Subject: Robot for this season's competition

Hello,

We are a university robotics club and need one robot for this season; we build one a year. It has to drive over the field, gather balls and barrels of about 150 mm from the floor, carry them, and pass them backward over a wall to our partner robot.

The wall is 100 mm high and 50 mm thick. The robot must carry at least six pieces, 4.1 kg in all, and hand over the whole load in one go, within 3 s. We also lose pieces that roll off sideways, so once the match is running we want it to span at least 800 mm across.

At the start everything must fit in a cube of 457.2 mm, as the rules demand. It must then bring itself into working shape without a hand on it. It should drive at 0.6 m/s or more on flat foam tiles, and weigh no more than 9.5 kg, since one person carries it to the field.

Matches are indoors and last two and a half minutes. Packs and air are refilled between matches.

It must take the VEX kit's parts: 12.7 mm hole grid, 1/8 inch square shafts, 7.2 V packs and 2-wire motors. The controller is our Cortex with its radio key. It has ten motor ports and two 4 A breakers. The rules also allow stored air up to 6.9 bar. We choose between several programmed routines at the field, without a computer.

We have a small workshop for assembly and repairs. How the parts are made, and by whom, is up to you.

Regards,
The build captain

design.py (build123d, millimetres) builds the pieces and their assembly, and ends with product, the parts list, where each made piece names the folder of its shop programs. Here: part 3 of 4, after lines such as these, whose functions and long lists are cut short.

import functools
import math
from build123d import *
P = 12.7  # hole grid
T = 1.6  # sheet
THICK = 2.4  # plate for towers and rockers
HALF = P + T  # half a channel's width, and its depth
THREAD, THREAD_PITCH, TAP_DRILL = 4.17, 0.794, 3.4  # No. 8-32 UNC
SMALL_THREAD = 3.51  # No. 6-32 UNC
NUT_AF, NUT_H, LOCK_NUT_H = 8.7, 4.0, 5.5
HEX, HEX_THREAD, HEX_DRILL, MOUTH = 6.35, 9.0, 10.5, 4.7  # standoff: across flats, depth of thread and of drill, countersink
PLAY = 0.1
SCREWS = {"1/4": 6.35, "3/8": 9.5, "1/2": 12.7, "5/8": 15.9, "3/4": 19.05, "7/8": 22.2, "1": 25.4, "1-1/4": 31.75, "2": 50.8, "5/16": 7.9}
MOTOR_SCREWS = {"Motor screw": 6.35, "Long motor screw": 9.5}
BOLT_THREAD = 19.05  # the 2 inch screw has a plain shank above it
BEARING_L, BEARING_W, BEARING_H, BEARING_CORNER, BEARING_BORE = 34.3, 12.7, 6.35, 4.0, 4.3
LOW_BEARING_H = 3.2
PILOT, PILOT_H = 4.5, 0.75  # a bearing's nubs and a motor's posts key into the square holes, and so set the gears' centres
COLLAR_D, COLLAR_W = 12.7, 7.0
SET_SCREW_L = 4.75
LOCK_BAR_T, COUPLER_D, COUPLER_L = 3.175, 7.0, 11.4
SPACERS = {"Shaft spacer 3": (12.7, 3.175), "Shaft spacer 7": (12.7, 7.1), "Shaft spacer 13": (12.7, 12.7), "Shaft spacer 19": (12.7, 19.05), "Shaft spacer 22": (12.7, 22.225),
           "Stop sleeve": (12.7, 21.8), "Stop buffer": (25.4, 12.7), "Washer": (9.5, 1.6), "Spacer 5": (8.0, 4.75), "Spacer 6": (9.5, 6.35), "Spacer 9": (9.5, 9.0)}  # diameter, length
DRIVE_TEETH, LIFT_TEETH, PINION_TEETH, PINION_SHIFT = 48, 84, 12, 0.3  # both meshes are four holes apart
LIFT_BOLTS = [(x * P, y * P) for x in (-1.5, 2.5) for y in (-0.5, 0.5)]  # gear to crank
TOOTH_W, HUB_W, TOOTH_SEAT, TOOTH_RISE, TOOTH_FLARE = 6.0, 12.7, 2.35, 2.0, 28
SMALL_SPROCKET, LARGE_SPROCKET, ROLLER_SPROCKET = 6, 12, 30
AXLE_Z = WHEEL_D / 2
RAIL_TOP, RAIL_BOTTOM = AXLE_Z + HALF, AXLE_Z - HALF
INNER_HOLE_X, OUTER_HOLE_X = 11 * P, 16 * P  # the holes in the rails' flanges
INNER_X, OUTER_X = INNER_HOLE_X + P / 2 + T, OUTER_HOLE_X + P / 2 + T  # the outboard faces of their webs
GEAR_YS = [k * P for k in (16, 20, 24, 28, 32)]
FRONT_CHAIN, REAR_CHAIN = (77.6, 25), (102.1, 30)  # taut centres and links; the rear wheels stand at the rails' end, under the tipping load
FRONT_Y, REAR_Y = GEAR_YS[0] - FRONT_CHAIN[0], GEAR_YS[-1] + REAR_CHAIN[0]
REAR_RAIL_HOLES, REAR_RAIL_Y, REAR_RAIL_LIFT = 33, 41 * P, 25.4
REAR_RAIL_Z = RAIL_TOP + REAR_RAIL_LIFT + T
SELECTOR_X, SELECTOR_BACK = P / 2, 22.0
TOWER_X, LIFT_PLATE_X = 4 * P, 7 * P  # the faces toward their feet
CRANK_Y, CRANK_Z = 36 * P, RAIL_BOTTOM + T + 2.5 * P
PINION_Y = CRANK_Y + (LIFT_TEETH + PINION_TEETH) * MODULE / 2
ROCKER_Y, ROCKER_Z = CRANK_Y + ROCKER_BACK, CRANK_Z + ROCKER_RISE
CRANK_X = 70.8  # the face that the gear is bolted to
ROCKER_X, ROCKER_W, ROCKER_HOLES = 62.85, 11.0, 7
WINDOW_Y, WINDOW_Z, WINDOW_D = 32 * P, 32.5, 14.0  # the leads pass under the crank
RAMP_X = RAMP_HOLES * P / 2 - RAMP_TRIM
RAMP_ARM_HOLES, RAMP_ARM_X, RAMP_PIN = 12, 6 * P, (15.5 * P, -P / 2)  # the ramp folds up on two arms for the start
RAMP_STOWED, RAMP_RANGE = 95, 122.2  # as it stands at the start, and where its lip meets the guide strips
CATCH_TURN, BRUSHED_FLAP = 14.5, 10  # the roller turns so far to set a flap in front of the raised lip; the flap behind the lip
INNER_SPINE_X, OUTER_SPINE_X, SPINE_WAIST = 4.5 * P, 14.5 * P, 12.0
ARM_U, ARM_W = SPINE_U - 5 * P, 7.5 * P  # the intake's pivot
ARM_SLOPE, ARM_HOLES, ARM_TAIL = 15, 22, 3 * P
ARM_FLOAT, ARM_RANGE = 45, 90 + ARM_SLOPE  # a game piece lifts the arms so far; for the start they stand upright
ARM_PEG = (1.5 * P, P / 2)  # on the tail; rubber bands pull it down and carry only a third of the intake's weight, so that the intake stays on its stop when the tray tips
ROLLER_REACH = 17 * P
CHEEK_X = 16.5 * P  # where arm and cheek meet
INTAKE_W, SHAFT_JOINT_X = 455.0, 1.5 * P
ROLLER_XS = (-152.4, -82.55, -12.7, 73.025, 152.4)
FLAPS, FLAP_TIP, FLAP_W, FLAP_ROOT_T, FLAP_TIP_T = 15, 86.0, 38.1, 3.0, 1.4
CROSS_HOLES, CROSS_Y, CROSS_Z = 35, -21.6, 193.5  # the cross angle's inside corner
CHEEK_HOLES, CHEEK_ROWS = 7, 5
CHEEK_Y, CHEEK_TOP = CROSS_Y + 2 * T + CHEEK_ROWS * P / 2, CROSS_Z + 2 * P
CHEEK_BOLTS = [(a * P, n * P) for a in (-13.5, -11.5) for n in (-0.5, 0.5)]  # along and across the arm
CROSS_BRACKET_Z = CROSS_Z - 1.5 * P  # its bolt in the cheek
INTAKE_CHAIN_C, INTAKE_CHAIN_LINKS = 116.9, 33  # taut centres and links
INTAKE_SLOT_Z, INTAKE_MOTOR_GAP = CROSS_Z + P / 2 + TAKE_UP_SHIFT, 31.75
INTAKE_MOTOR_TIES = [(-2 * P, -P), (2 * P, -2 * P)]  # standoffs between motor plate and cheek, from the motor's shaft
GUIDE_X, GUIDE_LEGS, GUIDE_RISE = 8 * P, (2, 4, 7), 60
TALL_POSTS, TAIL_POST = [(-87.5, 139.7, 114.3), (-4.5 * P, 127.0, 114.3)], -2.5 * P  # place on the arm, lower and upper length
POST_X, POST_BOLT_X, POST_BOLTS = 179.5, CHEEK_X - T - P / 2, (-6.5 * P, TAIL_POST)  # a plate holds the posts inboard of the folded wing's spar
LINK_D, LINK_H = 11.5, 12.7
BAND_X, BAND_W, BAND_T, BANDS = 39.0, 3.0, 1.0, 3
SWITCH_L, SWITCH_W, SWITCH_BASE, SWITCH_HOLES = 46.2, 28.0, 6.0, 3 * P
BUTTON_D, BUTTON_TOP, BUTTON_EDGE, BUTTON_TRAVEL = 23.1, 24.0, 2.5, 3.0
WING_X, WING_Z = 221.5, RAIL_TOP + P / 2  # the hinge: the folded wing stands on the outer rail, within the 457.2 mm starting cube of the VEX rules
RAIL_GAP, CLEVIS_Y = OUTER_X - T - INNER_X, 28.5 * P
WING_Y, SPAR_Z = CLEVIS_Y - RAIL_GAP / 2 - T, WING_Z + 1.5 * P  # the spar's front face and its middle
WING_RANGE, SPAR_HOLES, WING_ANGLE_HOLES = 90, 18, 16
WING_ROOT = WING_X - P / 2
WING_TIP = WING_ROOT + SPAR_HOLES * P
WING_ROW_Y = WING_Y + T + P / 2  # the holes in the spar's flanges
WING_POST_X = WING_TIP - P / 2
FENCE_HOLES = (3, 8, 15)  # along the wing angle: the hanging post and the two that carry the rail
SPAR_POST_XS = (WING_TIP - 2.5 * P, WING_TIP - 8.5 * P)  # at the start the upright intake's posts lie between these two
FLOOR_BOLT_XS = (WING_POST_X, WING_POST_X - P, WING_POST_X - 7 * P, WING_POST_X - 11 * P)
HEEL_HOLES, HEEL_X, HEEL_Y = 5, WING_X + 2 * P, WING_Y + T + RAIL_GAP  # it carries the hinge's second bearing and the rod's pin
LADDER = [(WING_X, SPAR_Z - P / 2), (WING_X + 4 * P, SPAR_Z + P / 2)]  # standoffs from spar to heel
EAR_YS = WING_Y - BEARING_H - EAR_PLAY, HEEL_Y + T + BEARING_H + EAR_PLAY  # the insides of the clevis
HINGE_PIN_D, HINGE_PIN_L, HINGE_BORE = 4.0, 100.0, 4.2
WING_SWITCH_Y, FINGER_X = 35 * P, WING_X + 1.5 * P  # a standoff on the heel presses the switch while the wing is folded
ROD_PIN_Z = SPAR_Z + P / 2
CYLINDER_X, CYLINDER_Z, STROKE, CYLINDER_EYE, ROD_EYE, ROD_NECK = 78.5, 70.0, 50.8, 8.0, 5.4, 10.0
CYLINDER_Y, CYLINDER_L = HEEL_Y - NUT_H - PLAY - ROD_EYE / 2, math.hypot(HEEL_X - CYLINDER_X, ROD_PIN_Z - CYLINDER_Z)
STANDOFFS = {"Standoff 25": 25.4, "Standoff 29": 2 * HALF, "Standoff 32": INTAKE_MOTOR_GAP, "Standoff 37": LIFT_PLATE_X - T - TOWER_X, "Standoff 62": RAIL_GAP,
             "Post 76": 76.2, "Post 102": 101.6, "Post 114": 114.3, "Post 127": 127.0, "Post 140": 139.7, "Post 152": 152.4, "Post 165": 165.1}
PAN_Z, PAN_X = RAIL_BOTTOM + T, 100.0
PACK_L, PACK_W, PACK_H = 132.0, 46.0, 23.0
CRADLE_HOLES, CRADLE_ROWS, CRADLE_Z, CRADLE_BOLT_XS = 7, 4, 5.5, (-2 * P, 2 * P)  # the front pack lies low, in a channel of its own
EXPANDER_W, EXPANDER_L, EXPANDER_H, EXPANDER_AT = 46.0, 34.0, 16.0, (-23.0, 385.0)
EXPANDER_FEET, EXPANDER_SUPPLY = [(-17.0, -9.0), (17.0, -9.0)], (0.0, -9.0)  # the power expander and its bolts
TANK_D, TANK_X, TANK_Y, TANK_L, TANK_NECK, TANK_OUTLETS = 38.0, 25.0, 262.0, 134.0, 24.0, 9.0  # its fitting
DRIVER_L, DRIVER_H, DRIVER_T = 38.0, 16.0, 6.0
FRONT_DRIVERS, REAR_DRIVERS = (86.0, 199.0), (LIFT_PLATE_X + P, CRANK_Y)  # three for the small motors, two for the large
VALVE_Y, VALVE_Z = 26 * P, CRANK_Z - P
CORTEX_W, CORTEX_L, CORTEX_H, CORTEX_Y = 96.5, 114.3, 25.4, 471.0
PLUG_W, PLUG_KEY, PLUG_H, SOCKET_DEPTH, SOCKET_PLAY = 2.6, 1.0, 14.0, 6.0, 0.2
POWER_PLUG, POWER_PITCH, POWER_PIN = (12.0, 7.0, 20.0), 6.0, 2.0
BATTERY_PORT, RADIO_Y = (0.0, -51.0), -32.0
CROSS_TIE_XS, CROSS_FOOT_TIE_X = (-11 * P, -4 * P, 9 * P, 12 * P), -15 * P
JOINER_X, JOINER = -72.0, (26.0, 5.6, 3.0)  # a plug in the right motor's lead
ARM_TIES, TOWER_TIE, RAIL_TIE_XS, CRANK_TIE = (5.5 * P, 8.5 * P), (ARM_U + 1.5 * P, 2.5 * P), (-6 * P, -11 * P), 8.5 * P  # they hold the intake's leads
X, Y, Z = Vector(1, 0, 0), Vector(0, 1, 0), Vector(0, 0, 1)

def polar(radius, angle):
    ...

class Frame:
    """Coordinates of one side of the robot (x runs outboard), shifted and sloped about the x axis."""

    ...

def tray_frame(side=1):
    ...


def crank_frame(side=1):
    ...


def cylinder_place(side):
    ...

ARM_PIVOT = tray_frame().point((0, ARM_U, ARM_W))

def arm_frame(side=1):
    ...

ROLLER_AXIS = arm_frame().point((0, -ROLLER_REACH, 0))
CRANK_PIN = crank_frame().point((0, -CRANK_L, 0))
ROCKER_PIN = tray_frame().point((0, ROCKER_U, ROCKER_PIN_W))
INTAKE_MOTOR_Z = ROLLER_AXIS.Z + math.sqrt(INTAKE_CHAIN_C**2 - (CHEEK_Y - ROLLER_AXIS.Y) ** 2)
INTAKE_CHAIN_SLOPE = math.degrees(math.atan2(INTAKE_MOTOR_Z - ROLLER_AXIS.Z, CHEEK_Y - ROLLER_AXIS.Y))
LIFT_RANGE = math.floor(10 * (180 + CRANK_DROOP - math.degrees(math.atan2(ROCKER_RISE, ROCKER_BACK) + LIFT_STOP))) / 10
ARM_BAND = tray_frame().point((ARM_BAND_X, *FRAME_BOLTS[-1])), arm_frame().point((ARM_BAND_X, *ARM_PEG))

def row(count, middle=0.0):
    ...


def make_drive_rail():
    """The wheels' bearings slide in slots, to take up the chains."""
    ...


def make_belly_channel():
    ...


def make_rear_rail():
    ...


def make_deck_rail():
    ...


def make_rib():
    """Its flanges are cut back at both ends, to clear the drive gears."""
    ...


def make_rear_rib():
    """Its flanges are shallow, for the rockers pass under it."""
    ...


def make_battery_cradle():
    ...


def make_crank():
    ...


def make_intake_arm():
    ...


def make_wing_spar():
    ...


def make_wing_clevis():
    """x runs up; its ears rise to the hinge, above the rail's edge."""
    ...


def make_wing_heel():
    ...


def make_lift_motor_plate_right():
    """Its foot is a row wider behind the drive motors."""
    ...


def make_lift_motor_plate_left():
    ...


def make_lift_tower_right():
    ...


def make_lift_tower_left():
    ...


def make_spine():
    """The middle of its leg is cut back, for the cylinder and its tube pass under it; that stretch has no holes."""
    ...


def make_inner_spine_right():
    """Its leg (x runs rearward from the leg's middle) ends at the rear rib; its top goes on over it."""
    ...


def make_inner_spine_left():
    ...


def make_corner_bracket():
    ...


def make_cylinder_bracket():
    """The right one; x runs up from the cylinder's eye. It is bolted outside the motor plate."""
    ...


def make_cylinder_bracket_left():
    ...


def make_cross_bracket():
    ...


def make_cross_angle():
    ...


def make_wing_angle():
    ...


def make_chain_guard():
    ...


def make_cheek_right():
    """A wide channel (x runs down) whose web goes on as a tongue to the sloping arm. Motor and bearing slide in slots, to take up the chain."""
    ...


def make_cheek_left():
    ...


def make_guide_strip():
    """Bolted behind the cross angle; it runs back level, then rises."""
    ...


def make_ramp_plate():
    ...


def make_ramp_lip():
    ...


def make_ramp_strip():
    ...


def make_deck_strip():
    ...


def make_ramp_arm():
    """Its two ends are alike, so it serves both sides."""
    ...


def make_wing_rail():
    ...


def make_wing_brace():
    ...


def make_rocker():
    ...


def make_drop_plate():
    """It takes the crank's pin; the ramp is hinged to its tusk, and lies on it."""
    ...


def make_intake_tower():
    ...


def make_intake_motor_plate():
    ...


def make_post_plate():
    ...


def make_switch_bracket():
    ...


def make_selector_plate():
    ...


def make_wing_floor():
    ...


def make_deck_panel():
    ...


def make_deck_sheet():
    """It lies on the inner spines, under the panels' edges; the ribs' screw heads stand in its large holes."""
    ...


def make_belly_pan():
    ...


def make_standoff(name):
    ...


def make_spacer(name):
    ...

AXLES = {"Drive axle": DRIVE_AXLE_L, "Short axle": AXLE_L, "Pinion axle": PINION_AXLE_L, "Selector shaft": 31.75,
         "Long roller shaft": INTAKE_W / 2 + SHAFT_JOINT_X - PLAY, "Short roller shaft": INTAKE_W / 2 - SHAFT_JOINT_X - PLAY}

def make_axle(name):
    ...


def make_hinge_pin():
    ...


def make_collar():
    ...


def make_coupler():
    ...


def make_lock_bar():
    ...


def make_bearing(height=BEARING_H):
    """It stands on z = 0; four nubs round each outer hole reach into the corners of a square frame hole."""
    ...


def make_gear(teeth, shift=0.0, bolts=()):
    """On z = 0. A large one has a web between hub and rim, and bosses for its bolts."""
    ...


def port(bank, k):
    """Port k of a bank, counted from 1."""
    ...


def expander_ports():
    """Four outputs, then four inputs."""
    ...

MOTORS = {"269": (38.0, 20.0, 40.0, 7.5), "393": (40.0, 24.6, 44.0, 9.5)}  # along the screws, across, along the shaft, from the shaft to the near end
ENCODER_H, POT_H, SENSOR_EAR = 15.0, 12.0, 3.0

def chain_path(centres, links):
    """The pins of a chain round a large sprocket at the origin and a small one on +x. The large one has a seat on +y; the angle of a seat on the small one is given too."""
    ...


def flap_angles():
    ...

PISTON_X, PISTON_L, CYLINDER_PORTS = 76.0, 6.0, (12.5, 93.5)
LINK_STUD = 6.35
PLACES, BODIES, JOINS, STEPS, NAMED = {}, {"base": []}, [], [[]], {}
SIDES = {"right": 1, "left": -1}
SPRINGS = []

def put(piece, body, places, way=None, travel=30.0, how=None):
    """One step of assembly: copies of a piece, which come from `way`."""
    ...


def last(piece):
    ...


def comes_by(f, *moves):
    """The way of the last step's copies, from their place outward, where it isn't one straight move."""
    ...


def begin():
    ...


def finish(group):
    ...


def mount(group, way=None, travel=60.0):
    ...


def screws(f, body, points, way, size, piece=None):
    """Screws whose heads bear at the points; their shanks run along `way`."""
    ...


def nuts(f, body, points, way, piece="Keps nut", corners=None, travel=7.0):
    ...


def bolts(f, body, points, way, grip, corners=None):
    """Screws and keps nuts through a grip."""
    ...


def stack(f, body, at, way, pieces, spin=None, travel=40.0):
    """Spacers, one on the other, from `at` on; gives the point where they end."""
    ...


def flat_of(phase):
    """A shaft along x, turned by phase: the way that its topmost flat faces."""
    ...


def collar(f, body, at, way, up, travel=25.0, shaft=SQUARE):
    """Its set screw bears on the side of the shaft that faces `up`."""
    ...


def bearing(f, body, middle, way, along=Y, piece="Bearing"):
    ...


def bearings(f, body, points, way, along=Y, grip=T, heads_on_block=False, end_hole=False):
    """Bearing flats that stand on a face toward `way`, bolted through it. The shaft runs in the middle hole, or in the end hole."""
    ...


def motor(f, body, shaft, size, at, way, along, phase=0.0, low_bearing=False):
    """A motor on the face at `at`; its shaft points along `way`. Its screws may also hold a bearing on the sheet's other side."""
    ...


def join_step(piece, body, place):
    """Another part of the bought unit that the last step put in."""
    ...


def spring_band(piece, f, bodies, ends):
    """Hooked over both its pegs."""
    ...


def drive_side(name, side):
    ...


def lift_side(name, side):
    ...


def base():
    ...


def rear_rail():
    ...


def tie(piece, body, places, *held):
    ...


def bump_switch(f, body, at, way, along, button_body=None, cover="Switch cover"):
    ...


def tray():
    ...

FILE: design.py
def intake():
    large, small = 90 + INTAKE_CHAIN_SLOPE, chain_path(INTAKE_CHAIN_C, INTAKE_CHAIN_LINKS)[1] + INTAKE_CHAIN_SLOPE
    f, spin, axis = Frame(), Y.rotate(Axis.X, large), ROLLER_AXIS
    web_x, chain_x = CHEEK_X - T, ROLLER_XS[-1] + HUB_W + SPACERS["Shaft spacer 22"][1]
    back, rows = CROSS_Y + T, row(2, CROSS_Z + P)
    for k, x in enumerate(ROLLER_XS):
        begin()
        place = f.place(axis + X * x, x=spin, z=X)
        sprocket = put("Sprocket 30", "roller", place)
        track = put("Track", "roller", place, how="wound")  # laid on open like a chain
        JOINS.append([track, sprocket, "linked"])  # the track is closed round the sprocket, its pins in the seats
        for turn in flap_angles():
            join_step("Flap", "roller", place * Rot(0, 0, turn))
        finish(f"roller {k + 1}")

    begin()
    joint, across = axis + X * SHAFT_JOINT_X, flat_of(large)
    put("Coupler", "roller", f.place(joint - X * (COUPLER_L / 2), x=spin, z=X))
    cage = {}  # a lock bar on each shaft, and two standoffs between them, carry torque and bending across the joint
    for name, shaft in (("left", "Long roller shaft"), ("right", "Short roller shaft")):
        way = X * SIDES[name]
        put(shaft, "roller", f.place(joint + way * PLAY, x=spin, z=way), way)
        collar(f, "roller", joint + way * (COUPLER_L / 2), way, spin, 250)
        cage[name] = joint + way * (COUPLER_L / 2 + COLLAR_W + LOCK_BAR_T)
        put("Lock bar", "roller", f.place(cage[name] - way * LOCK_BAR_T, x=across, z=way), way, 250)
    for out in (across, -across):
        put("Standoff 25", "roller", f.place(cage["left"] + X * LOCK_BAR_T + out * P, x=spin, z=X), out, 15)
    for name, side in SIDES.items():
        screws(f, "roller", [cage[name] + across * d for d in (-P, P)], X * -side, "3/8")
    short, long = "Shaft spacer 13", "Shaft spacer 22"
    trains = {"right": (cage["right"], [(["Shaft spacer 19", short], 3), ([long] * 3, 4)]), "left": (cage["left"], [(["Shaft spacer 3"] * 3, 2), ([long, short, long], 1), ([long, short, long], 0)])}
    for name, (at, train) in trains.items():
        way = X * SIDES[name]
        for spacers, k in train:
            stack(f, "roller", at, way, spacers, travel=250)
            mount(f"roller {k + 1}", way, 250)
            at = axis + X * ROLLER_XS[k] + way * (HUB_W / 2)
        at = stack(f, "roller", at, way, [long], travel=75)
        NAMED[name, "roller sprocket"] = put("Sprocket 12", "roller", f.place(at + way * (HUB_W / 2), x=spin, z=X), way, 55)
        stack(f, "roller", at + way * HUB_W, way, ["Shaft spacer 7"], travel=40)
    finish("roller")

    for name, side in SIDES.items():
        f, a, shaft = Frame(side), arm_frame(side), f"{name} intake shaft"
        hole_x, plate_x, foot = web_x - P / 2, CHEEK_X - INTAKE_MOTOR_GAP, HALF + THICK
        centre = Vector(0, CHEEK_Y, INTAKE_MOTOR_Z)
        begin()
        put("Intake motor plate", "intake", f.place((plate_x - T / 2, CHEEK_Y, INTAKE_MOTOR_Z - P), x=Y, y=Z))
        NAMED[name, "intake motor"] = motor(f, "intake", shaft, "269", centre + X * (plate_x - T), X, Y, small)
        put("Short axle", shaft, f.place(centre + X * (plate_x - T - 8.5), x=flat_of(small), z=X), f.way(X))
        stack(f, shaft, centre + X * (chain_x - HUB_W / 2 - SPACERS["Shaft spacer 3"][1]), X, ["Shaft spacer 3"], travel=50)
        NAMED[shaft, "sprocket"] = put("Sprocket 6", shaft, f.place(centre + X * chain_x, x=Y.rotate(Axis.X, small), z=X), f.way(X), 45)
        at = stack(f, shaft, centre + X * (chain_x + HUB_W / 2), X, ["Shaft spacer 3"], travel=40)
        collar(f, shaft, at, X, flat_of(small), 35)
        stack(f, shaft, at + X * COLLAR_W, X, ["Spacer 5"])
        ties = [centre + (0, y, z) for y, z in INTAKE_MOTOR_TIES]
        put("Standoff 32", "intake", [f.place(p + X * plate_x, x=Z, z=X) for p in ties], f.way(X))
        screws(f, "intake", [p + X * (plate_x - T) for p in ties], X, "3/8")
        finish(f"{name} intake motor")

        begin()
        NAMED[name, "arm"] = put("Intake arm", "intake", a.place((CHEEK_X, ARM_TAIL - ARM_HOLES * P / 2, 0), x=Y, z=-X))
        put("Post plate", "intake", a.place((0, 0, HALF + THICK / 2), x=X, y=Y), a.way(Z))
        bolts(a, "intake", [(POST_BOLT_X, along, foot) for along in POST_BOLTS], -Z, THICK + T, corners=Y)
        for along, lower, upper in TALL_POSTS:
            post(a, "intake", (POST_X, along, foot), f"Post {lower:.0f}", THICK, cap=False)
            put("Rubber link", "intake", a.place((POST_X, along, foot + lower), x=Y, z=Z), a.way(Z))
            put(f"Post {upper:.0f}", "intake", a.place((POST_X, along, foot + lower + LINK_H), x=Y, z=Z), a.way(Z))
            screws(a, "intake", [(POST_X, along, foot + lower + LINK_H + upper)], -Z, "1/4")
        post(a, "intake", (POST_X, TAIL_POST, foot), "Post 165", THICK)
        screws(a, "intake", [(web_x, *ARM_PEG)], X, "1/2")
        nuts(a, "intake", [stack(a, "intake", (CHEEK_X, *ARM_PEG), X, ["Spacer 5"])], X)
        bearing(a, "intake", (CHEEK_X, P - ROLLER_REACH, 0), X)  # a bearing on each side of the web holds the shaft's end straight
        bearings(a, "intake", [(web_x, -ROLLER_REACH, 0)], -X, grip=T + BEARING_H, heads_on_block=True, end_hole=True)
        bearings(a, "intake", [(web_x, 0, 0)], -X, -Y, heads_on_block=True, end_hole=True)
        put(f"Cheek {name}", "intake", f.place((CHEEK_X + T, CHEEK_Y, CHEEK_TOP - CHEEK_HOLES * P / 2), y=-Y, z=-X), f.way(X))
        bolts(a, "intake", [(CHEEK_X + T, *p) for p in CHEEK_BOLTS], -X, 2 * T)
        screws(f, "intake", [(CHEEK_X - P / 2, back + T, z) for z in rows], -Y, "3/8")
        put("Cross bracket", "intake", f.place((CHEEK_X, CROSS_Y, CROSS_Z - T), y=-Y, z=-Z), -Y)
        bolts(f, "intake", [(CHEEK_X - P / 2, back + T, CROSS_BRACKET_Z)], -Y, 2 * T)
        prop = -1.5 * P - ROLLER_REACH
        put("Standoff 25", "intake", a.place((hole_x, prop, -P), x=Y, z=Z), a.way(-X))
        for way in (Z, -Z):
            screws(a, "intake", [Vector(hole_x, prop, 0) - way * HALF], way, "3/8")
        put("Chain guard", "intake", f.place((web_x, CHEEK_Y, CHEEK_TOP + T), y=-X, z=-Z), Z)
        bolts(f, "intake", [(CHEEK_X + T, CHEEK_Y + d, CHEEK_TOP - P / 2) for d in (-P, P)], -X, 2 * T)
        bearings(f, "intake", [centre + X * (CHEEK_X + T)], X)
        mount(f"{name} intake motor", f.way(-X))
        screws(f, "intake", [p + X * (CHEEK_X + T) for p in ties], -X, "3/8")
        finish(f"{name} arm")

    f = Frame()
    mount("right arm", X, 30)
    mount("roller", -X, 30)
    mount("left arm", -X, 30)
    for name, side in SIDES.items():
        nuts(arm_frame(side), "tray", [(CHEEK_X + PLAY, 0, 0)], X, "Lock nut")
        collar(Frame(side), "roller", axis + X * (CHEEK_X + BEARING_H + PLAY), X, flat_of(large))
        NAMED[name, "intake chain"] = put("Intake chain", "intake", f.place(axis + X * (side * chain_x), x=Y.rotate(Axis.X, INTAKE_CHAIN_SLOPE), z=X), how="wound")  # laid on open
    cross = put("Cross angle", "intake", f.place((0, CROSS_Y, CROSS_Z - T), y=-Y, z=Z), -Y)
    nuts(f, "intake", [(x, CROSS_Y, z) for x in (P / 2 - CHEEK_X, CHEEK_X - P / 2) for z in rows], -Y)
    bolts(f, "intake", [(x, CROSS_Y - P, CROSS_Z) for x in (-CHEEK_X, CHEEK_X)], -Z, 2 * T)
    bolts(f, "intake", [(P, y, CROSS_Z) for y in row(2, CROSS_Y - P)], -Z, T)
    put("Guide strip", "intake", [f.place((x, back, CROSS_Z), y=Z, z=Y) for x in (-GUIDE_X, GUIDE_X)], Y)
    put("Switch bracket", "intake", f.place((0, back + T / 2, rows[0]), x=X, y=Z), Y)
    bolts(f, "intake", [(x, back + T, z) for x in (-GUIDE_X, GUIDE_X) for z in rows] + [(x, back + T, rows[0]) for x in (-4 * P, 4 * P)], -Y, 2 * T)
    stack(f, "intake", (0, back, rows[0] + SWITCH_HOLES), -Y, ["Washer"])
    bump_switch(f, "intake", (0, CROSS_Y, rows[0] + SWITCH_HOLES / 2), -Y, Z)
    bolts(f, "intake", [(0, CROSS_Y - SWITCH_BASE, rows[0] + d) for d in (0, SWITCH_HOLES)], Y, SWITCH_BASE + 2 * T)
    tie("Rubber band", "intake", [f.place((s * BAND_X + (k - (BANDS - 1) / 2) * (BAND_W + 0.8), CROSS_Y, CROSS_Z), x=Y, y=Z) for s in (-1, 1) for k in range(BANDS)], cross)
    tie("Lead tie", "intake", [arm_frame(-1).place((CHEEK_X, -along, 0), x=Z, y=X) for along in ARM_TIES], NAMED["left", "arm"])
    tie("Cross tie", "intake", [f.place((x, CROSS_Y + T / 2, CROSS_Z + 2 * P), x=Y, y=Z) for x in CROSS_TIE_XS] + [f.place((CROSS_FOOT_TIE_X, CROSS_Y - 2 * P, CROSS_Z - T / 2), x=Z, y=-Y)], cross)
    put("Lead joiner", "intake", Pos(JOINER_X, CROSS_Y + T / 2, CROSS_Z + 2 * P), Z)
    for side in SIDES.values():
        spring_band("Arm band", Frame(side), ("tray", "intake"), ARM_BAND)


def post(f, body, at, piece, grip=T, cap=True):
    """A post on a flange, screwed from below, with a screw head to close its top."""
    put(piece, body, f.place(at, x=Y, z=Z), f.way(Z))
    screws(f, body, [Vector(at) - Z * grip], Z, "3/8")
    if cap:
        screws(f, body, [Vector(at) + Z * STANDOFFS[piece]], -Z, "1/4")


def wing(name, side):
    f, body = Frame(side), f"{name} wing"
    floor, spar_top = SPAR_Z - HALF, SPAR_Z + HALF
    under, faces = floor - 2 * T, ((WING_Y, -Y), (HEEL_Y + T, Y))
    begin()
    put("Wing spar", body, f.place((WING_ROOT + SPAR_HOLES * P / 2, WING_Y, SPAR_Z), x=X, z=Y))
    for x in SPAR_POST_XS:
        post(f, body, (x, WING_ROW_Y, spar_top), "Post 114")
    put("Wing heel", body, f.place((HEEL_X, HEEL_Y, floor - T), y=-Y, z=Z), Y)
    bolts(f, body, [(HEEL_X + d, WING_ROW_Y, floor - T) for d in (-P, P)], Z, 2 * T)
    for y, way in faces:
        bearing(f, body, (WING_X, y, WING_Z + P), way, Z)
        bolts(f, body, [Vector(WING_X, y, WING_Z + 2 * P) - way * T], way, T + BEARING_H, corners=Z)
    NAMED[name, "finger"] = put("Standoff 62", body, f.place((FINGER_X, HEEL_Y + T, SPAR_Z), x=X, z=Y), Y)
    screws(f, body, [(FINGER_X, HEEL_Y, SPAR_Z)], Y, "3/8")
    for (x, z), out, grip, size in zip(LADDER, (-X, X), (BEARING_H, 0), ("5/8", "3/8")):
        put("Standoff 62", body, f.place((x, WING_Y + T, z), x=X, z=Y))
        comes_by(f, out * 20)
        for y, way in faces:
            screws(f, body, [Vector(x, y, z) + way * grip], -way, size)
    put("Wing floor", body, f.place((0, 0, floor - T / 2), x=X, y=Y), -Z)
    put("Wing angle", body, f.place((WING_TIP, WING_Y + T + WING_ANGLE_HOLES * P / 2, under), y=-X, z=Z), -Z)
    bolts(f, body, [(x, WING_ROW_Y, floor + T) for x in FLOOR_BOLT_XS[:2]], -Z, 3 * T)  # no spanner fits in the corner, so these nuts are below
    bolts(f, body, [(x, WING_ROW_Y, floor - T) for x in FLOOR_BOLT_XS[2:]], Z, 2 * T)
    ys = [WING_ROW_Y + k * P for k in FENCE_HOLES]
    put("Standoff 29", body, f.place((WING_POST_X, ys[0], floor), x=Y, z=Z), Z)
    put("Post 152", body, [f.place((WING_POST_X, y, floor), x=Y, z=Z) for y in ys[1:]], Z)
    screws(f, body, [(WING_POST_X, y, under) for y in ys], Z, "3/8")
    ends = Vector(WING_POST_X, ys[0], spar_top + T), Vector(WING_POST_X - 4 * P, WING_ROW_Y, spar_top + T)
    put("Wing brace", body, f.place((ends[0] + ends[1] - Z * T) / 2, x=(ends[1] - ends[0]).normalized(), z=Z), Z)
    screws(f, body, ends[:1], -Z, "3/8")
    bolts(f, body, ends[1:], -Z, 2 * T)
    top = floor + STANDOFFS["Post 152"]
    put("Wing rail", body, f.place((WING_POST_X, (ys[0] + ys[-1]) / 2, top + T / 2), x=Y, z=Z), Z)
    put("Post 76", body, f.place((WING_POST_X, ys[0], top), x=Y, z=-Z), -Z, 20)
    screws(f, body, [(WING_POST_X, y, top + T) for y in ys], -Z, "3/8")
    finish(body)
    mount(body, f.way(X), 60)
    put("Hinge pin", "base", f.place((WING_X, CLEVIS_Y - HINGE_PIN_L / 2, WING_Z), x=X, z=Y), -Y, HINGE_PIN_L)
    for y, way in zip(EAR_YS, (-Y, Y)):
        collar(f, "base", Vector(WING_X, y, WING_Z) + way * T, way, Z, 11, HINGE_PIN_D)
    put("Keps nut", body, f.place((HEEL_X, HEEL_Y, ROD_PIN_Z), x=X.rotate(Axis.Y, 45), z=-Y), Z, 15)
    screws(f, body, [(HEEL_X, HEEL_Y + T, ROD_PIN_Z)], -Y, "3/4")
    nuts(f, body, [(HEEL_X, CYLINDER_Y - ROD_EYE / 2 - PLAY, ROD_PIN_Z)], -Y, "Lock nut", travel=10)


def lay_out():
    for name, side in SIDES.items():
        drive_side(name, side)
        lift_side(name, side)
    base()
    tray()
    rear_rail()
    for name, side in SIDES.items():
        wing(name, side)
    intake()


def copies(piece, shape):
    return [place * shape for place in PLACES[piece]]


# ================================================================ the pieces
ALUMINIUM = "aluminium 5052-H32"
MADE = [
    (ALUMINIUM, "aluminium", ["Drive rail", "Belly channel", "Battery cradle", "Rear rail", "Deck rail", "Rib", "Rear rib", "Crank", "Intake arm", "Wing spar", "Wing clevis", "Wing heel",
                              "Lift motor plate right", "Lift motor plate left", "Lift tower right", "Lift tower left", "Spine", "Inner spine right", "Inner spine left", "Corner bracket",
                              "Cylinder bracket", "Cylinder bracket left", "Cross angle", "Cross bracket", "Wing angle", "Chain guard", "Cheek right", "Cheek left", "Ramp plate", "Ramp strip", "Wing rail", "Wing brace",
                              "Rocker", "Intake tower", "Intake motor plate", "Switch bracket", "Selector plate", "Deck strip", "Ramp arm", "Post plate"]),
    (ALUMINIUM, "#a9b2bd paint", ["Deck panel"]),
    ("steel DC01", "zinc steel", ["Guide strip"]),
    ("structural steel S355", "zinc steel", ["Drop plate"]),
    ("PC", "clear", ["Wing floor", "Deck sheet", "Ramp lip"]),
    ("ABS", "black plastic", ["Belly pan"]),
    ("aluminium 6061-T6", "aluminium", list(STANDOFFS)),
    ("acetal (POM)", "#d8d6c8 plastic", [name for name in SPACERS if name != "Stop buffer"]),
    ("alloy steel 42CrMo4", "zinc steel", [*AXLES, "Hinge pin"]),  # bar that is sold hardened and tempered: a motor's stall would twist mild steel
]


def thread(male, start, end, d=THREAD, pitch=THREAD_PITCH):
    return {"male": male, "d": d, "pitch": pitch, "from": list(start), "to": list(end)}


def bought(name, material, finish, grams=None, threads=None, **more):
    return {"bought": name, "material": material, "finish": finish, **({"grams": grams} if grams else {}), **({"threads": threads} if threads else {}), **more}


def pieces():
    table = {name: {"folder": name.lower().replace(" ", "_"), "material": material, "finish": finish} for material, finish, names in MADE for name in names}
    for name, length in STANDOFFS.items():
        table[name]["threads"] = [thread(False, (0, 0, 0), (0, 0, HEX_THREAD)), thread(False, (0, 0, length), (0, 0, length - HEX_THREAD))]
    shank = lambda length, *size: [thread(True, (0, 0, 0), (0, 0, -length), *size)]
    inserts = lambda xs, depth, *size: [thread(False, (x, 0, 0), (x, 0, depth), *size) for x in xs]
    table.update({f"Screw {size}": bought(f"button head socket screw 8-32 x {size} in, class 10.9, with locking patch", "steel", "zinc steel", threads=shank(length)) for size, length in SCREWS.items()})
    table["Screw 2"] = bought("button head socket screw 8-32 x 2 in, part threaded, class 10.9", "steel", "zinc steel", threads=[thread(True, (0, 0, BOLT_THREAD - SCREWS["2"]), (0, 0, -SCREWS["2"]))])
    for (name, length), size in zip(MOTOR_SCREWS.items(), ("1/4", "3/8")):
        table[name] = bought(f"button head socket screw 6-32 x {size} in, with locking patch", "steel", "blackened steel", threads=shank(length, SMALL_THREAD))
    table["Drive gear"] = bought(f"VEX high strength gear, {DRIVE_TEETH} teeth, 24 DP, with steel square inserts", "acetal", "#1c4a38 plastic", 16)
    # acetal teeth would not last under the lift's shocks, and a broken one could drop the loaded tray
    table["Lift gear"] = bought(f"spur gear cut to order, steel, {LIFT_TEETH} teeth, 24 DP, 20 degrees, profile shift {-PINION_SHIFT}, with square bore", "steel", "blackened steel")
    for teeth, grams in ((SMALL_SPROCKET, 2), (LARGE_SPROCKET, 9), (ROLLER_SPROCKET, 23)):
        table[f"Sprocket {teeth}"] = bought(f"VEX high strength sprocket, {teeth} teeth, with steel square inserts", "acetal", "#1c4a38 plastic", grams)
    for name, links in (("Front drive chain", FRONT_CHAIN[1]), ("Rear drive chain", REAR_CHAIN[1]), ("Intake chain", INTAKE_CHAIN_LINKS)):
        table[name] = bought(f"VEX high strength chain, acetal, {links} links", "acetal", "black plastic", round(0.45 * links))
    for size, grams, rating in (("269", 61, "0.97 N m stall, 2.6 A"), ("393", 87, "1.67 N m stall, 3.6 A")):
        unit = f"VEX 2-wire gear motor {size}, 7.2 V, 100 rpm, {rating}"
        table[f"Motor {size}"] = bought(unit, "steel and nylon", "#23272a plastic", grams - 3, [thread(False, (x, 0, PILOT_H), (x, 0, -7), SMALL_THREAD) for x in (P, 2 * P)])
        table[f"Motor {size} output"] = bought(unit, "steel", "steel", 3)
    switch, wheel, cylinder = "VEX bumper switch", "VEX omni wheel 2.75 in, double roller", "round air cylinder 10 x 50.8, double acting, 54 N at 6.9 bar, with two throttle fittings"
    encoder, pot = "VEX optical shaft encoder, quadrature, 5 V", "VEX potentiometer 10 k"
    tread = f"VEX tank tread chain with conveyor inserts: {ROLLER_SPROCKET} links, {FLAPS} moulded flaps"
    table.update({
        "Pinion": bought(f"VEX high strength pinion, {PINION_TEETH} teeth, 24 DP, steel", "steel", "zinc steel"),
        "Bearing": bought("VEX bearing flat, with locating nubs", "acetal", "black plastic", 2),
        "Low bearing": bought("VEX low profile bearing flat, with locating nubs", "acetal", "black plastic", 1),
        "Lock bar": bought("VEX lock bar, with steel square insert", "acetal", "black plastic", 2),
        "Coupler": bought("shaft coupler, steel sleeve for 1/8 in square shaft", "steel", "zinc steel"),
        "Collar": bought("VEX shaft collar, tapped 8-32", "steel", "zinc steel", threads=[thread(False, (COLLAR_D / 2, 0, COLLAR_W / 2), (1, 0, COLLAR_W / 2))]),
        "Set screw": bought("socket set screw 8-32 x 3/16 in, with locking patch", "steel", "blackened steel", threads=shank(SET_SCREW_L)),
        "Keps nut": bought("keps nut 8-32", "steel", "zinc steel", threads=inserts([0], NUT_H)),
        "Lock nut": bought("nylon-insert lock nut 8-32", "steel", "zinc steel", threads=inserts([0], LOCK_NUT_H)),
        "Encoder": bought(encoder, "ABS", "#c8202c plastic", 34),
        "Encoder hub": bought(encoder, "acetal", "black plastic", 2),
        "Potentiometer": bought(pot, "ABS", "#c8202c plastic", 9),
        "Potentiometer hub": bought(pot, "acetal", "black plastic", 1),
        "Switch base": bought(switch, "ABS", "#2b2b2b plastic", 6),
        "Switch cover": bought(switch, "ABS", "#d4162e plastic", 5),
        "Wing switch cover": bought(switch, "ABS", "#3a3d40 plastic", 5),
        "Switch button": bought(switch, "ABS", "#55585a plastic", 3),
        "Wheel hub": bought(wheel, "nylon", "#45484b plastic", 40),
        "Wheel rollers": bought(wheel, "rubber", "#2f5d48 rubber", 30),
        "Track": bought(tread, "acetal", "#3c4042 plastic", 32),
        "Flap": bought(tread, "rubber TPU, 90 Shore A", "#55595a rubber"),
        "Cylinder barrel": bought(cylinder, "stainless steel and aluminium", "stainless steel", 24),
        "Cylinder rod": bought(cylinder, "stainless steel", "chrome", 14),
        "Air valve": bought("pneumatic solenoid valve 5/2, 5 V DC, with driver lead and 4 mm push-in ports", "aluminium", "#d8d6c8 plastic", 35, inserts((-P, P), 7, SMALL_THREAD)),
        "Air tank": bought("air reservoir 130 ml, 10 bar, with fill valve and shut-off tee", "aluminium and stainless steel", "stainless steel", 230),
        "Battery": bought("NiMH battery pack 7.2 V 3000 mAh", "steel cells in shrink sleeve", "#1d2a40 plastic", 350),
        "Controller": bought("VEX ARM Cortex microcontroller, 7.2 V, ten motor ports, two 4 A breakers, USB host, power switch", "ABS", "#3a3d40 plastic", 137),
        "Power expander": bought("VEX power expander 7.2 V, four ports, 4 A breaker", "ABS", "#3a3d40 plastic", 40),
        "Motor driver": bought("VEX motor controller 29, H-bridge 8.5 V 4 A", "ABS", "black plastic", 9),
        "Radio": bought("VEXnet radio key 2.4 GHz, USB-A", "ABS", "#26292b plastic", 14),
        "Plug": bought("VEX plug, 3 pins at 2.54 mm, keyed", "pa66", "black plastic"),
        "Motor plug": bought("VEX plug, 2 pins at 2.54 mm, keyed", "pa66", "black plastic"),
        "Power plug": bought("VEX battery plug, 2-way, 15 A, keyed", "pa66", "white plastic"),
        "Lead joiner": bought("VEX in-line plug and socket of an extension lead, 2-way", "pa66", "#1f4fa8 plastic"),
        "Rubber link": bought("rubber link with two 8-32 studs", "rubber and steel", "#4d4f2a rubber", 4, [thread(True, (0, 0, 0), (0, 0, -LINK_STUD)), thread(True, (0, 0, LINK_H), (0, 0, LINK_H + LINK_STUD))]),
        "Grommet": bought("rubber grommet for a 14 mm hole in 1.6 mm sheet", "rubber", "black rubber"),
        "Stop buffer": bought("round rubber bumper 25.4 x 12.7, bore 4.4, 70 Shore A", "rubber", "black rubber"),
        "Rubber band": bought("rubber band No. 32", "rubber", "#e6cda0 rubber"),
        "Lift band": bought("rubber band No. 64, doubled: 45 mm free, pulls 35 N as fitted", "rubber", "#e6cda0 rubber"),
        "Arm band": bought("rubber band No. 64, doubled: 45 mm free, pulls 23 N as fitted", "rubber", "#e6cda0 rubber"),
    })
    small = [(name, "2.5 x 100", "#303030") for name in ("Front tie", "Lead tie", "Tower tie", "Rail tie", "Crank tie", "Cross tie")]
    for name, size, colour in (("Edge tie", "2.5 x 100", "#70767c"), *small, ("Battery tie", "3.6 x 200, releasable", "#202020"), ("Cradle tie", "3.6 x 370, releasable", "#202020"),
                               ("Rear driver tie", "3.6 x 140", "#202020"), ("Driver tie", "3.6 x 140", "#202020"), ("Tank tie", "3.6 x 200", "#9a9c98")):
        table[name] = bought(f"cable tie {size}, nylon", "pa66", f"{colour} plastic", flexible=True)
    return table


# ================================================================ the mechanism
def hinge(name, on, moves, at, axis, **more):
    return {"name": name, "type": "hinge", "on": on, "moves": moves, "at": list(at), "axis": list(axis), **more}


def folding(wings, arms, seconds):
    return {"move": {"right wing": wings, "left wing": wings, "intake": arms}, "seconds": seconds}


def mechanism():
    joints, couples, loops, stops, followers, drives, wheels = [], [], [], [], [], [], []
    for name, side in SIDES.items():
        f = Frame(side)
        shafts, front, rear = [f"{name} gear {k + 1}" for k in range(len(GEAR_YS))], f"{name} front wheel", f"{name} rear wheel"
        joints += [hinge(f"{name} drive" if body == rear else body, "base", body, f.point((INNER_X, y, AXLE_Z)), X) for body, y in zip((rear, front, *shafts), (REAR_Y, FRONT_Y, *GEAR_YS))]
        couples.append({"follows": shafts[-1], "drive": f"{name} drive", "between": [NAMED[shafts[-1], "sprocket"], NAMED[rear, "sprocket"]], "belt": NAMED[name, "Rear"]})
        couples += [{"follows": a, "drive": b, "ratio": -1, "between": [NAMED[a, "gear"], NAMED[b, "gear"]]} for a, b in zip(shafts[-2::-1], shafts[::-1])]
        couples.append({"follows": front, "drive": shafts[0], "between": [NAMED[front, "sprocket"], NAMED[shafts[0], "sprocket"]], "belt": NAMED[name, "Front"]})
        wheels += [[f"{name} drive", NAMED[rear, "tyre"]], [front, NAMED[front, "tyre"]]]
        # the 393 and the three 269s that are geared to it give 4.58 N m at stall, which the 1:2 step-up halves; "by" names one of the four
        drives.append({"joint": f"{name} drive", "by": NAMED[name, "drive motors"][-1], "rated": 1.1, "peak": 2.3, "speed": 1200})

        crank, pinion, lift = f"{name} crank", f"{name} pinion", "lift" if side > 0 else "left crank"
        joints.append(hinge(lift, "base", crank, f.point((CRANK_X, CRANK_Y, CRANK_Z)), -X, **({"range": [0, LIFT_RANGE], "after": {"right wing": 0, "left wing": 0}} if side > 0 else {})))
        joints.append(hinge(pinion, "base", pinion, f.point((CRANK_X, PINION_Y, CRANK_Z)), -X))
        joints.append(hinge(f"{name} rocker", "base", f"{name} rocker", f.point((ROCKER_X + THICK / 2, ROCKER_Y, ROCKER_Z)), -X))
        couples.append({"follows": pinion, "drive": lift, "ratio": -LIFT_TEETH / PINION_TEETH, "between": [NAMED[pinion, "gear"], NAMED[crank, "gear"]]})
        loops.append({"between": [f"{name} rocker", "tray"], "at": list(f.point(ROCKER_PIN + X * (ROCKER_X + THICK / 2))), "axis": list(X)})
        if side > 0:
            joints.append(hinge("tray pin", crank, "tray", CRANK_PIN + X * CRANK_X, X))
        else:
            loops.append({"between": [crank, "tray"], "at": list(f.point(CRANK_PIN + X * CRANK_X)), "axis": list(X)})

        wing_body, pin = f"{name} wing", f.point((HEEL_X, CYLINDER_Y, ROD_PIN_Z))
        rear_eye = f.point((CYLINDER_X, CYLINDER_Y, CYLINDER_Z))
        joints.append(hinge(wing_body, "base", wing_body, f.point((WING_X, WING_Y, WING_Z)), Y * -side, range=[0, WING_RANGE]))
        joints.append(hinge(f"{name} cylinder", "base", f"{name} cylinder", rear_eye, Y))
        joints.append({"name": f"{name} rod", "type": "slide", "on": f"{name} cylinder", "moves": f"{name} rod", "at": list(rear_eye), "axis": list((pin - rear_eye).normalized()), "range": [-STROKE, 0]})
        loops.append({"between": [f"{name} rod", wing_body], "at": list(pin), "axis": list(Y)})
        # 45 N of pull on a lever of 24 mm where the wing is heaviest, lying open; the throttles set the speed
        drives.append({"joint": wing_body, "by": NAMED[name, "cylinder"], "rated": 0.7, "peak": 1.07, "speed": 150})
        button = f"{name} wing button"
        joints.append({"name": button, "type": "slide", "on": "base", "moves": button, "at": list(f.point((OUTER_HOLE_X, WING_SWITCH_Y, RAIL_TOP + BUTTON_TOP))), "axis": list(-Z), "range": [0, BUTTON_TRAVEL]})
        followers.append({"joint": button, "between": [NAMED[name, "wing button"], NAMED[name, "finger"]], "toward": -1})

    stops.append({"joint": "lift", "at": LIFT_RANGE, "between": [NAMED["right crank"], NAMED["right", "lift stop"]]})
    joints.append(hinge("intake", "tray", "intake", ARM_PIVOT + X * CHEEK_X, -X, range=[0, ARM_RANGE], holds_by="load"))  # game pieces lift it, and it falls back
    stops += [{"joint": "intake", "at": at, "between": [NAMED["right", "arm"], NAMED["right", stop]]} for at, stop in ((0, "rest"), (ARM_RANGE, "top"))]
    # the ramp is raised by hand for the start, and its lip is tucked between the roller's flaps; a turn of the roller lets it fall
    joints.append(hinge("ramp", "tray", "ramp", tray_frame().point((RAMP_ARM_X - P / 2, *RAMP_PIN)), -X, range=[0, RAMP_RANGE], after={"intake": ARM_RANGE}))
    stops += [{"joint": "ramp", "at": 0, "between": NAMED["ramp stop"]}, {"joint": "ramp", "at": RAMP_RANGE, "between": [last("Ramp lip"), last("Guide strip")]}]
    bends = [[f"Flap-{k * FLAPS + BRUSHED_FLAP}", last("Ramp lip")] for k, x in enumerate(ROLLER_XS) if abs(x) < RAMP_X]
    # the potentiometer's own friction keeps the setting; the ends of its 250 degrees lie inside it, so no range is given
    joints.append(hinge("selector", "base", "selector", (SELECTOR_X, REAR_RAIL_Y, REAR_RAIL_Z), Z, holds_by=NAMED["selector"]))
    joints.append(hinge("roller", "intake", "roller", ROLLER_AXIS, X))
    for name, side in SIDES.items():
        shaft = f"{name} intake shaft"
        joints.append(hinge(shaft, "intake", shaft, (side * CHEEK_X, CHEEK_Y, INTAKE_MOTOR_Z), X))
        couples.append({"follows": shaft, "drive": "roller", "between": [NAMED[shaft, "sprocket"], NAMED[name, "roller sprocket"]], "belt": NAMED[name, "intake chain"]})
    # a 393 on each side through 7:1, and a 269 on each side through 2:1; rated is half of stall; "by" names the right one of each pair
    # the lift's two bands help where its load is greatest, and keep the motors within their rating under the full payload
    drives.append({"joint": "lift", "by": NAMED["right", "lift motor"], "rated": 11.7, "peak": 23.4, "speed": 86})
    drives.append({"joint": "roller", "by": NAMED["right", "intake motor"], "rated": 1.9, "peak": 3.9, "speed": 300})
    return {"joints": joints, "couples": couples, "loops": loops, "stops": stops, "followers": followers, "bends": bends, "springs": SPRINGS, "drives": drives, "rolls": {"along": [0, -1, 0], "wheels": wheels}}


MOTOR_LEAD, SIGNAL_LEAD, CORE, POWER_CORE, AIR_TUBE = 2.0, 2.0, 1.3, 2.6, 4.0
RED, WHITE, BLACK, TUBE = "#c41e3a plastic", "#eee4dc plastic", "black plastic", "#202428 plastic"
LANE, DRIVER_Z, ON_CROSS = 2.2, PAN_Z + DRIVER_H / 2, Frame(z=CROSS_Z)  # leads that run side by side lie a lane apart
CORTEX_FLOOR, EXPANDER_FLOOR = PAN_Z + CORTEX_H - SOCKET_DEPTH, PAN_Z + EXPANDER_H - SOCKET_DEPTH  # of their sockets
DRIVER_PLUG = DRIVER_L / 2 - SOCKET_DEPTH + PLUG_H
BUNDLE = [Vector(1, 1, 1), Vector(-1, -1, -1), Vector(1.4, -1.4, 0), Vector(0, 1.4, -1.4), Vector(-1.4, 0, 1.4)]  # the intake's two motor leads and three switch cores


def run(body, *points, f=Frame(), shift=(0, 0, 0)):
    return [(body, f.point(p) + shift) for p in points]

def cable(d, finish, *runs):
    """A lead from corner to corner, bent to a radius of a little over three diameters."""
    corners = [corner for part in runs for corner in part]
    ways = [(b - a).normalized() for (_, a), (_, b) in zip(corners, corners[1:])]
    points = [(*corners[0], ways[0])]
    for (body, at), before, after in zip(corners[1:], ways, ways[1:]):
        reach = max(3.15 * d * math.tan(math.radians(before.get_angle(after)) / 2), 1)
        points += [(body, at - before * reach, before), (body, at + after * reach, after)]
    points.append((*corners[-1], ways[-1]))
    return {"d": d, "finish": finish, "through": [[body, [round(v, 2) for v in at], [round(v, 3) for v in way]] for body, at, way in points]}


def to_port(bank, k, height):
    """Down on to a plug in the controller."""
    x, y = port(bank, k)
    return run("base", (x, CORTEX_Y + y, height), (x, CORTEX_Y + y, CORTEX_FLOOR + PLUG_H))


def to_expander(k, height):
    at = expander_ports()[k].position + EXPANDER_AT
    return run("base", (at.X, at.Y, height), (at.X, at.Y, EXPANDER_FLOOR + PLUG_H))


def side_cables(name, side):
    f, right = Frame(side), side > 0
    base = lambda *points: run("base", *points, f=f)
    (x, middle), zs, (long, _, deep, nose) = FRONT_DRIVERS, [PAN_Z + (k + 0.5) * DRIVER_T for k in range(3)], MOTORS["269"]
    leads = [cable(MOTOR_LEAD, RED, base((x, middle - DRIVER_PLUG, z), (x, 165, z), *points)) for z, points in (
        (zs[2], [(112, 165, zs[2]), (112, GEAR_YS[0] - nose, zs[2])]),
        (zs[1], [(99, 165, zs[1]), (99, 265, zs[1]), (INNER_X - T - deep, 265, zs[1])]),
        (zs[0], [(102, 165, zs[0]), (102, 297, zs[0]), (113, 313, 30), (113, GEAR_YS[3] + nose - long, 30)]))]
    for k, up in enumerate(zs):  # their signals run forward in the gap between pack and tank, and across under the tusks
        lane, y, z, high = 4.6 if right else -2.3, 409.5 - LANE * k, 23.6 + LANE * k, (66 if right else 63) + LANE * 2 * k
        leads.append(cable(SIGNAL_LEAD, (WHITE, RED)[k % 2], to_port("motor", (9 if right else 2) - side * k, high)[::-1],
                           base((lane, y, high), (lane, y, z), (lane, 230, z), (71, 230, z), (71, 221, z), (71, 208, up), (x - DRIVER_H / 2, 208, up))))

    def window(k, outside, height):
        """Seven leads lie low in the bore of the grommets, six round one; the upper ones turn up first in the bay."""
        y, z, _ = Vector(WINDOW_Y, WINDOW_Z - 1.45) + polar(2.1 * (k < 6), 60 * k)
        inside = 39.3 + 1.2 * (z - WINDOW_Z + 1.45)
        return base(*(outside(y, z)[::-1]), (inside, y, z), (inside, y, height))

    valve_x, valve_top, (lift_x, drive_x) = LIFT_PLATE_X + 5, VALVE_Z + 17, (REAR_DRIVERS[0] + k * DRIVER_T / 2 for k in (-1, 1))
    front, rear, switch_x = REAR_DRIVERS[1] - DRIVER_L / 2, REAR_DRIVERS[1] + DRIVER_PLUG, OUTER_HOLE_X - SWITCH_W / 2
    for k, way in enumerate((4, 2)):  # the encoder's two channels
        at, low = GEAR_YS[2] + LANE * k, 40 + LANE * k
        path = lambda y, z: [(99, y, z), (99, 372, z), (102.5, 360, low), (102.5, at, low), (102.5, at, 67), (155, at, 67), (155, at, AXLE_Z + 24)]
        leads.append(cable(SIGNAL_LEAD, WHITE, window(way, path, 63 + 2 * k), to_port("digital", k + (1 if right else 3), 63 + 2 * k)))
    ports = [(cylinder_place(1) * Pos(x, 0, 14)).position for x in CYLINDER_PORTS]
    outlet = Vector(TANK_X + side * TANK_OUTLETS / 2, TANK_Y - TANK_NECK, PAN_Z + TANK_D / 2)
    return leads + [
        cable(SIGNAL_LEAD, RED, window(3, lambda y, z: [(96.5, y, z), (96.5, 375, z), (valve_x, 362, 34), (valve_x, VALVE_Y + 22.5, 34)], 68), to_port("digital", 5 if right else 6, 68)),
        cable(SIGNAL_LEAD, WHITE, window(0, lambda y, z: [(96.5, y, z), (96.5, 422, z), (99, 430, 73), (101, CRANK_Y, 73), (101, CRANK_Y, CRANK_Z + 11)], 74), to_port("analogue", 1 if right else 2, 74)),
        cable(SIGNAL_LEAD, RED, window(1, lambda y, z: [(99, y, z), (99, 419, 35), (112, 428, 37), (112, 432, 66), (165, WING_SWITCH_Y, 66), (178, WING_SWITCH_Y, 60), (switch_x, WING_SWITCH_Y, 60)], 71),
              to_port("digital", 11 if right else 12, 71)),
        cable(SIGNAL_LEAD, WHITE, window(5, lambda y, z: [(lift_x, y, z), (lift_x, front, z)], 56), to_expander(2 if right else 0, 56)),
        cable(SIGNAL_LEAD, RED, window(6, lambda y, z: [(100.6, y, z), (100.6, 420, z), (drive_x, 429, z), (drive_x, front, z)], 59), to_expander(3 if right else 1, 59)),
        cable(SIGNAL_LEAD, WHITE, to_port("motor", 6 if right else 5, 78)[::-1], to_expander(6 if right else 4, 78)),
        cable(SIGNAL_LEAD, RED, to_port("motor", 7 if right else 4, 81)[::-1], to_expander(7 if right else 5, 81)),  # the second branch of a Y lead
        cable(MOTOR_LEAD, RED, base((lift_x, rear, DRIVER_Z), (lift_x, PINION_Y - MOTORS["393"][1] / 2, DRIVER_Z))),
        cable(MOTOR_LEAD, RED, base((drive_x, rear, DRIVER_Z), (drive_x, rear + 7, DRIVER_Z), (120, rear + 7, DRIVER_Z), (120, GEAR_YS[4] + MOTORS["393"][3], DRIVER_Z))),
        cable(AIR_TUBE, TUBE, run("base", outlet, (outlet.X, 224, outlet.Z)), base((50, 224, 32), (valve_x, 224, 32), (valve_x, VALVE_Y - 3.05 * P, 32), (valve_x, VALVE_Y - 3.05 * P, 72),
                                                                                   (valve_x, VALVE_Y - P, 72), (valve_x, VALVE_Y - P, valve_top))),
        cable(AIR_TUBE, TUBE, base((valve_x, VALVE_Y + P, valve_top), (valve_x, VALVE_Y + P, 72)), run(f"{name} cylinder", ports[0], f=f)),
        cable(AIR_TUBE, TUBE, base((valve_x, VALVE_Y, valve_top), (valve_x, VALVE_Y, 72), (ports[1].X, 335, 72)), run(f"{name} cylinder", ports[1], f=f)),
    ]


def harness(k):
    """From the cross angle's left end along arm, tower, deck rail and crank into the bay. It is tied clear of the gears, and crosses each pivot close to its axis."""
    shift, left, tower_x = BUNDLE[k], Frame(-1), OUTER_SPINE_X + T + THICK + 4
    return (run("intake", (184, -49.5, CROSS_Z + 1.6), (201, -51, CROSS_Z + 1.2), (205, -52, 178), (215, -32, 156), (216, 20, 140), f=left, shift=shift)
            + run("intake", (213.5, -122, 0), (213.5, -58, 0), (224.5, -38, 0), (224.5, -14, 0), f=arm_frame(-1), shift=shift)
            + run("tray", (224.5, ARM_U + 9, ARM_W - 12), (224.5, ARM_U + 9, 54), (tower_x, TOWER_TIE[0], 44), (tower_x, TOWER_TIE[0], 26), (tower_x, 206, 15), (179, 206, 15), (160, 222, 10), (147, 222, -3.6),
                  (50, 222, -3.6), (50, 224, -19), f=tray_frame(-1), shift=shift)
            + run("tray", (51, 256, 43), f=left, shift=shift)
            + run("left crank", (51, -178, -9.8), (66, -155, -9.8), (66, -100, -9.8), (55, -84, -6), (54.5, -76, 16), (43, -64, 19), f=crank_frame(-1), shift=shift)
            + run("base", (41, 452, 84), f=left, shift=shift))


def cables():
    edge, front, motor_top = 2 * P + JOINER[2] / 2, CROSS_Y - 2.2, INTAKE_MOTOR_Z - CROSS_Z + MOTORS["269"][1] / 2
    behind, joiner = CROSS_Y + T + 2, [(JOINER_X + d * JOINER[0] / 2, CROSS_Y + T / 2, edge) for d in (1, -1)]
    leads = [lead for name, side in SIDES.items() for lead in side_cables(name, side)]
    on_cross = lambda *points, shift=(0, 0, 0): run("intake", *points, f=ON_CROSS, shift=shift)
    leads += [
        cable(MOTOR_LEAD, RED, on_cross((168, 14, motor_top), (168, 14, 29), (164, behind, 28), (148, behind, 28), (139, behind, 39), (124, behind, 28), (60, behind, 28.5), (12, -15, 29), (-12, -15, 29),
                                        (-45, -20, 28.5), joiner[0])),
        cable(MOTOR_LEAD, RED, on_cross(joiner[1], (-115, -20, 27.5), (-150, -20, 27.5), (-166, -29, 25)), harness(0), to_port("motor", 10, 84)),
        cable(MOTOR_LEAD, RED, on_cross((-168, 14, motor_top), (-168, 14, 31), (-150, -15, 36), (-133, -18, 45), (-113, -24, 40), (-122, -21.5, 30), (-150, -21.5, 30), (-174, -34, 17)), harness(1), to_port("motor", 1, 87)),
    ]
    for k, finish in enumerate((WHITE, RED, BLACK)):  # the front switch
        cores = on_cross((-SWITCH_W / 2, front, 23), (-21, front, 13), (-30, front, 14), (-56, front, 19), (-95, front - 6, 17), (-115, front - 6, 21), (-134, front, 28), (-146, front, 28),
                         (-168, front - 4, 11), shift=(0, 0, (k - 1) * CORE))
        leads.append(cable(CORE, finish, cores, harness(k + 2), to_port("digital", 7, 76)))
    for k, finish in enumerate((RED, BLACK)):  # the two packs
        pin, x = (k - 0.5) * POWER_PITCH, 2.6 + 2.8 * k
        plug = Vector(BATTERY_PORT[0] + pin, CORTEX_Y + BATTERY_PORT[1], CORTEX_FLOOR + POWER_PLUG[2])
        leads.append(cable(POWER_CORE, finish, run("base", (x, 208, CRADLE_Z + T + PACK_H), (x, 208, 45), (x, 256, 46), (x, 275, 54), (x, 350, 54), (plug.X, 385, 71), plug + Z * 9.4, plug)))
        plug = Vector(*EXPANDER_AT, EXPANDER_FLOOR + POWER_PLUG[2]) + EXPANDER_SUPPLY + X * pin
        leads.append(cable(POWER_CORE, finish, run("base", (plug.X, 355, PAN_Z + PACK_H), (plug.X, 355, plug.Z + 9), plug + Z * 9, plug)))
    x, y = SELECTOR_X, REAR_RAIL_Y - 8.8
    leads.append(cable(SIGNAL_LEAD, RED, run("base", (x, y, REAR_RAIL_Z - T - POT_H), (x, y, 53), (-8, 503, 54), (-18, 500, 65)), to_port("analogue", 8, 65)))
    return leads


if __name__ == "__main__":
    lay_out()
    assembly = Compound(children=[
        *copies("Drive rail", make_drive_rail()),  # Drive rail
        *copies("Belly channel", make_belly_channel()),  # Belly channel
        *copies("Battery cradle", make_battery_cradle()),  # Battery cradle
        *copies("Rear rail", make_rear_rail()),  # Rear rail
        *copies("Deck rail", make_deck_rail()),  # Deck rail
        *copies("Rib", make_rib()),  # Rib
        *copies("Rear rib", make_rear_rib()),  # Rear rib
        *copies("Crank", make_crank()),  # Crank
        *copies("Intake arm", make_intake_arm()),  # Intake arm
        *copies("Wing spar", make_wing_spar()),  # Wing spar
        *copies("Wing clevis", make_wing_clevis()),  # Wing clevis
        *copies("Wing heel", make_wing_heel()),  # Wing heel
        *copies("Lift motor plate right", make_lift_motor_plate_right()),  # Lift motor plate right
        *copies("Lift motor plate left", make_lift_motor_plate_left()),  # Lift motor plate left
        *copies("Lift tower right", make_lift_tower_right()),  # Lift tower right
        *copies("Lift tower left", make_lift_tower_left()),  # Lift tower left
        *copies("Spine", make_spine()),  # Spine
        *copies("Inner spine right", make_inner_spine_right()),  # Inner spine right
        *copies("Inner spine left", make_inner_spine_left()),  # Inner spine left
        *copies("Corner bracket", make_corner_bracket()),  # Corner bracket
        *copies("Cylinder bracket", make_cylinder_bracket()),  # Cylinder bracket
        *copies("Cylinder bracket left", make_cylinder_bracket_left()),  # Cylinder bracket left
        *copies("Cross angle", make_cross_angle()),  # Cross angle
        *copies("Cross bracket", make_cross_bracket()),  # Cross bracket
        *copies("Wing angle", make_wing_angle()),  # Wing angle
        *copies("Chain guard", make_chain_guard()),  # Chain guard
        *copies("Cheek right", make_cheek_right()),  # Cheek right
        *copies("Cheek left", make_cheek_left()),  # Cheek left
        *copies("Guide strip", make_guide_strip()),  # Guide strip
        *copies("Ramp plate", make_ramp_plate()),  # Ramp plate
        *copies("Ramp lip", make_ramp_lip()),  # Ramp lip
        *copies("Ramp strip", make_ramp_strip()),  # Ramp strip
        *copies("Deck strip", make_deck_strip()),  # Deck strip
        *copies("Ramp arm", make_ramp_arm()),  # Ramp arm
        *copies("Wing rail", make_wing_rail()),  # Wing rail
        *copies("Wing brace", make_wing_brace()),  # Wing brace
        *copies("Rocker", make_rocker()),  # Rocker
        *copies("Drop plate", make_drop_plate()),  # Drop plate
        *copies("Intake tower", make_intake_tower()),  # Intake tower
        *copies("Intake motor plate", make_intake_motor_plate()),  # Intake motor plate
        *copies("Post plate", make_post_plate()),  # Post plate
        *copies("Switch bracket", make_switch_bracket()),  # Switch bracket
        *copies("Selector plate", make_selector_plate()),  # Selector plate
        *copies("Wing floor", make_wing_floor()),  # Wing floor
        *copies("Deck panel", make_deck_panel()),  # Deck panel
        *copies("Deck sheet", make_deck_sheet()),  # Deck sheet
        *copies("Belly pan", make_belly_pan()),  # Belly pan
        *copies("Post 76", make_standoff("Post 76")),  # Post 76
        *copies("Post 102", make_standoff("Post 102")),  # Post 102
        *copies("Post 114", make_standoff("Post 114")),  # Post 114
        *copies("Post 127", make_standoff("Post 127")),  # Post 127
        *copies("Post 140", make_standoff("Post 140")),  # Post 140
        *copies("Post 152", make_standoff("Post 152")),  # Post 152
        *copies("Post 165", make_standoff("Post 165")),  # Post 165
        *copies("Standoff 25", make_standoff("Standoff 25")),  # Standoff 25
        *copies("Standoff 29", make_standoff("Standoff 29")),  # Standoff 29
        *copies("Standoff 32", make_standoff("Standoff 32")),  # Standoff 32
        *copies("Standoff 37", make_standoff("Standoff 37")),  # Standoff 37
        *copies("Standoff 62", make_standoff("Standoff 62")),  # Standoff 62
        *copies("Washer", make_spacer("Washer")),  # Washer
        *copies("Spacer 5", make_spacer("Spacer 5")),  # Spacer 5
        *copies("Spacer 6", make_spacer("Spacer 6")),  # Spacer 6
        *copies("Spacer 9", make_spacer("Spacer 9")),  # Spacer 9
        *copies("Shaft spacer 3", make_spacer("Shaft spacer 3")),  # Shaft spacer 3
        *copies("Shaft spacer 7", make_spacer("Shaft spacer 7")),  # Shaft spacer 7
        *copies("Shaft spacer 13", make_spacer("Shaft spacer 13")),  # Shaft spacer 13
        *copies("Shaft spacer 19", make_spacer("Shaft spacer 19")),  # Shaft spacer 19
        *copies("Shaft spacer 22", make_spacer("Shaft spacer 22")),  # Shaft spacer 22
        *copies("Stop sleeve", make_spacer("Stop sleeve")),  # Stop sleeve
        *copies("Stop buffer", make_spacer("Stop buffer")),  # Stop buffer
        *copies("Drive axle", make_axle("Drive axle")),  # Drive axle
        *copies("Short axle", make_axle("Short axle")),  # Short axle
        *copies("Pinion axle", make_axle("Pinion axle")),  # Pinion axle
        *copies("Selector shaft", make_axle("Selector shaft")),  # Selector shaft
        *copies("Long roller shaft", make_axle("Long roller shaft")),  # Long roller shaft
        *copies("Short roller shaft", make_axle("Short roller shaft")),  # Short roller shaft
        *copies("Hinge pin", make_hinge_pin()),  # Hinge pin
        *copies("Collar", make_collar()),  # Collar
        *copies("Coupler", make_coupler()),  # Coupler
        *copies("Lock bar", make_lock_bar()),  # Lock bar
        *copies("Bearing", make_bearing()),  # Bearing
        *copies("Low bearing", make_bearing(LOW_BEARING_H)),  # Low bearing
        *copies("Drive gear", make_gear(DRIVE_TEETH)),  # Drive gear
        *copies("Lift gear", make_gear(LIFT_TEETH, -PINION_SHIFT, LIFT_BOLTS)),  # Lift gear
        *copies("Pinion", make_gear(PINION_TEETH, PINION_SHIFT)),  # Pinion
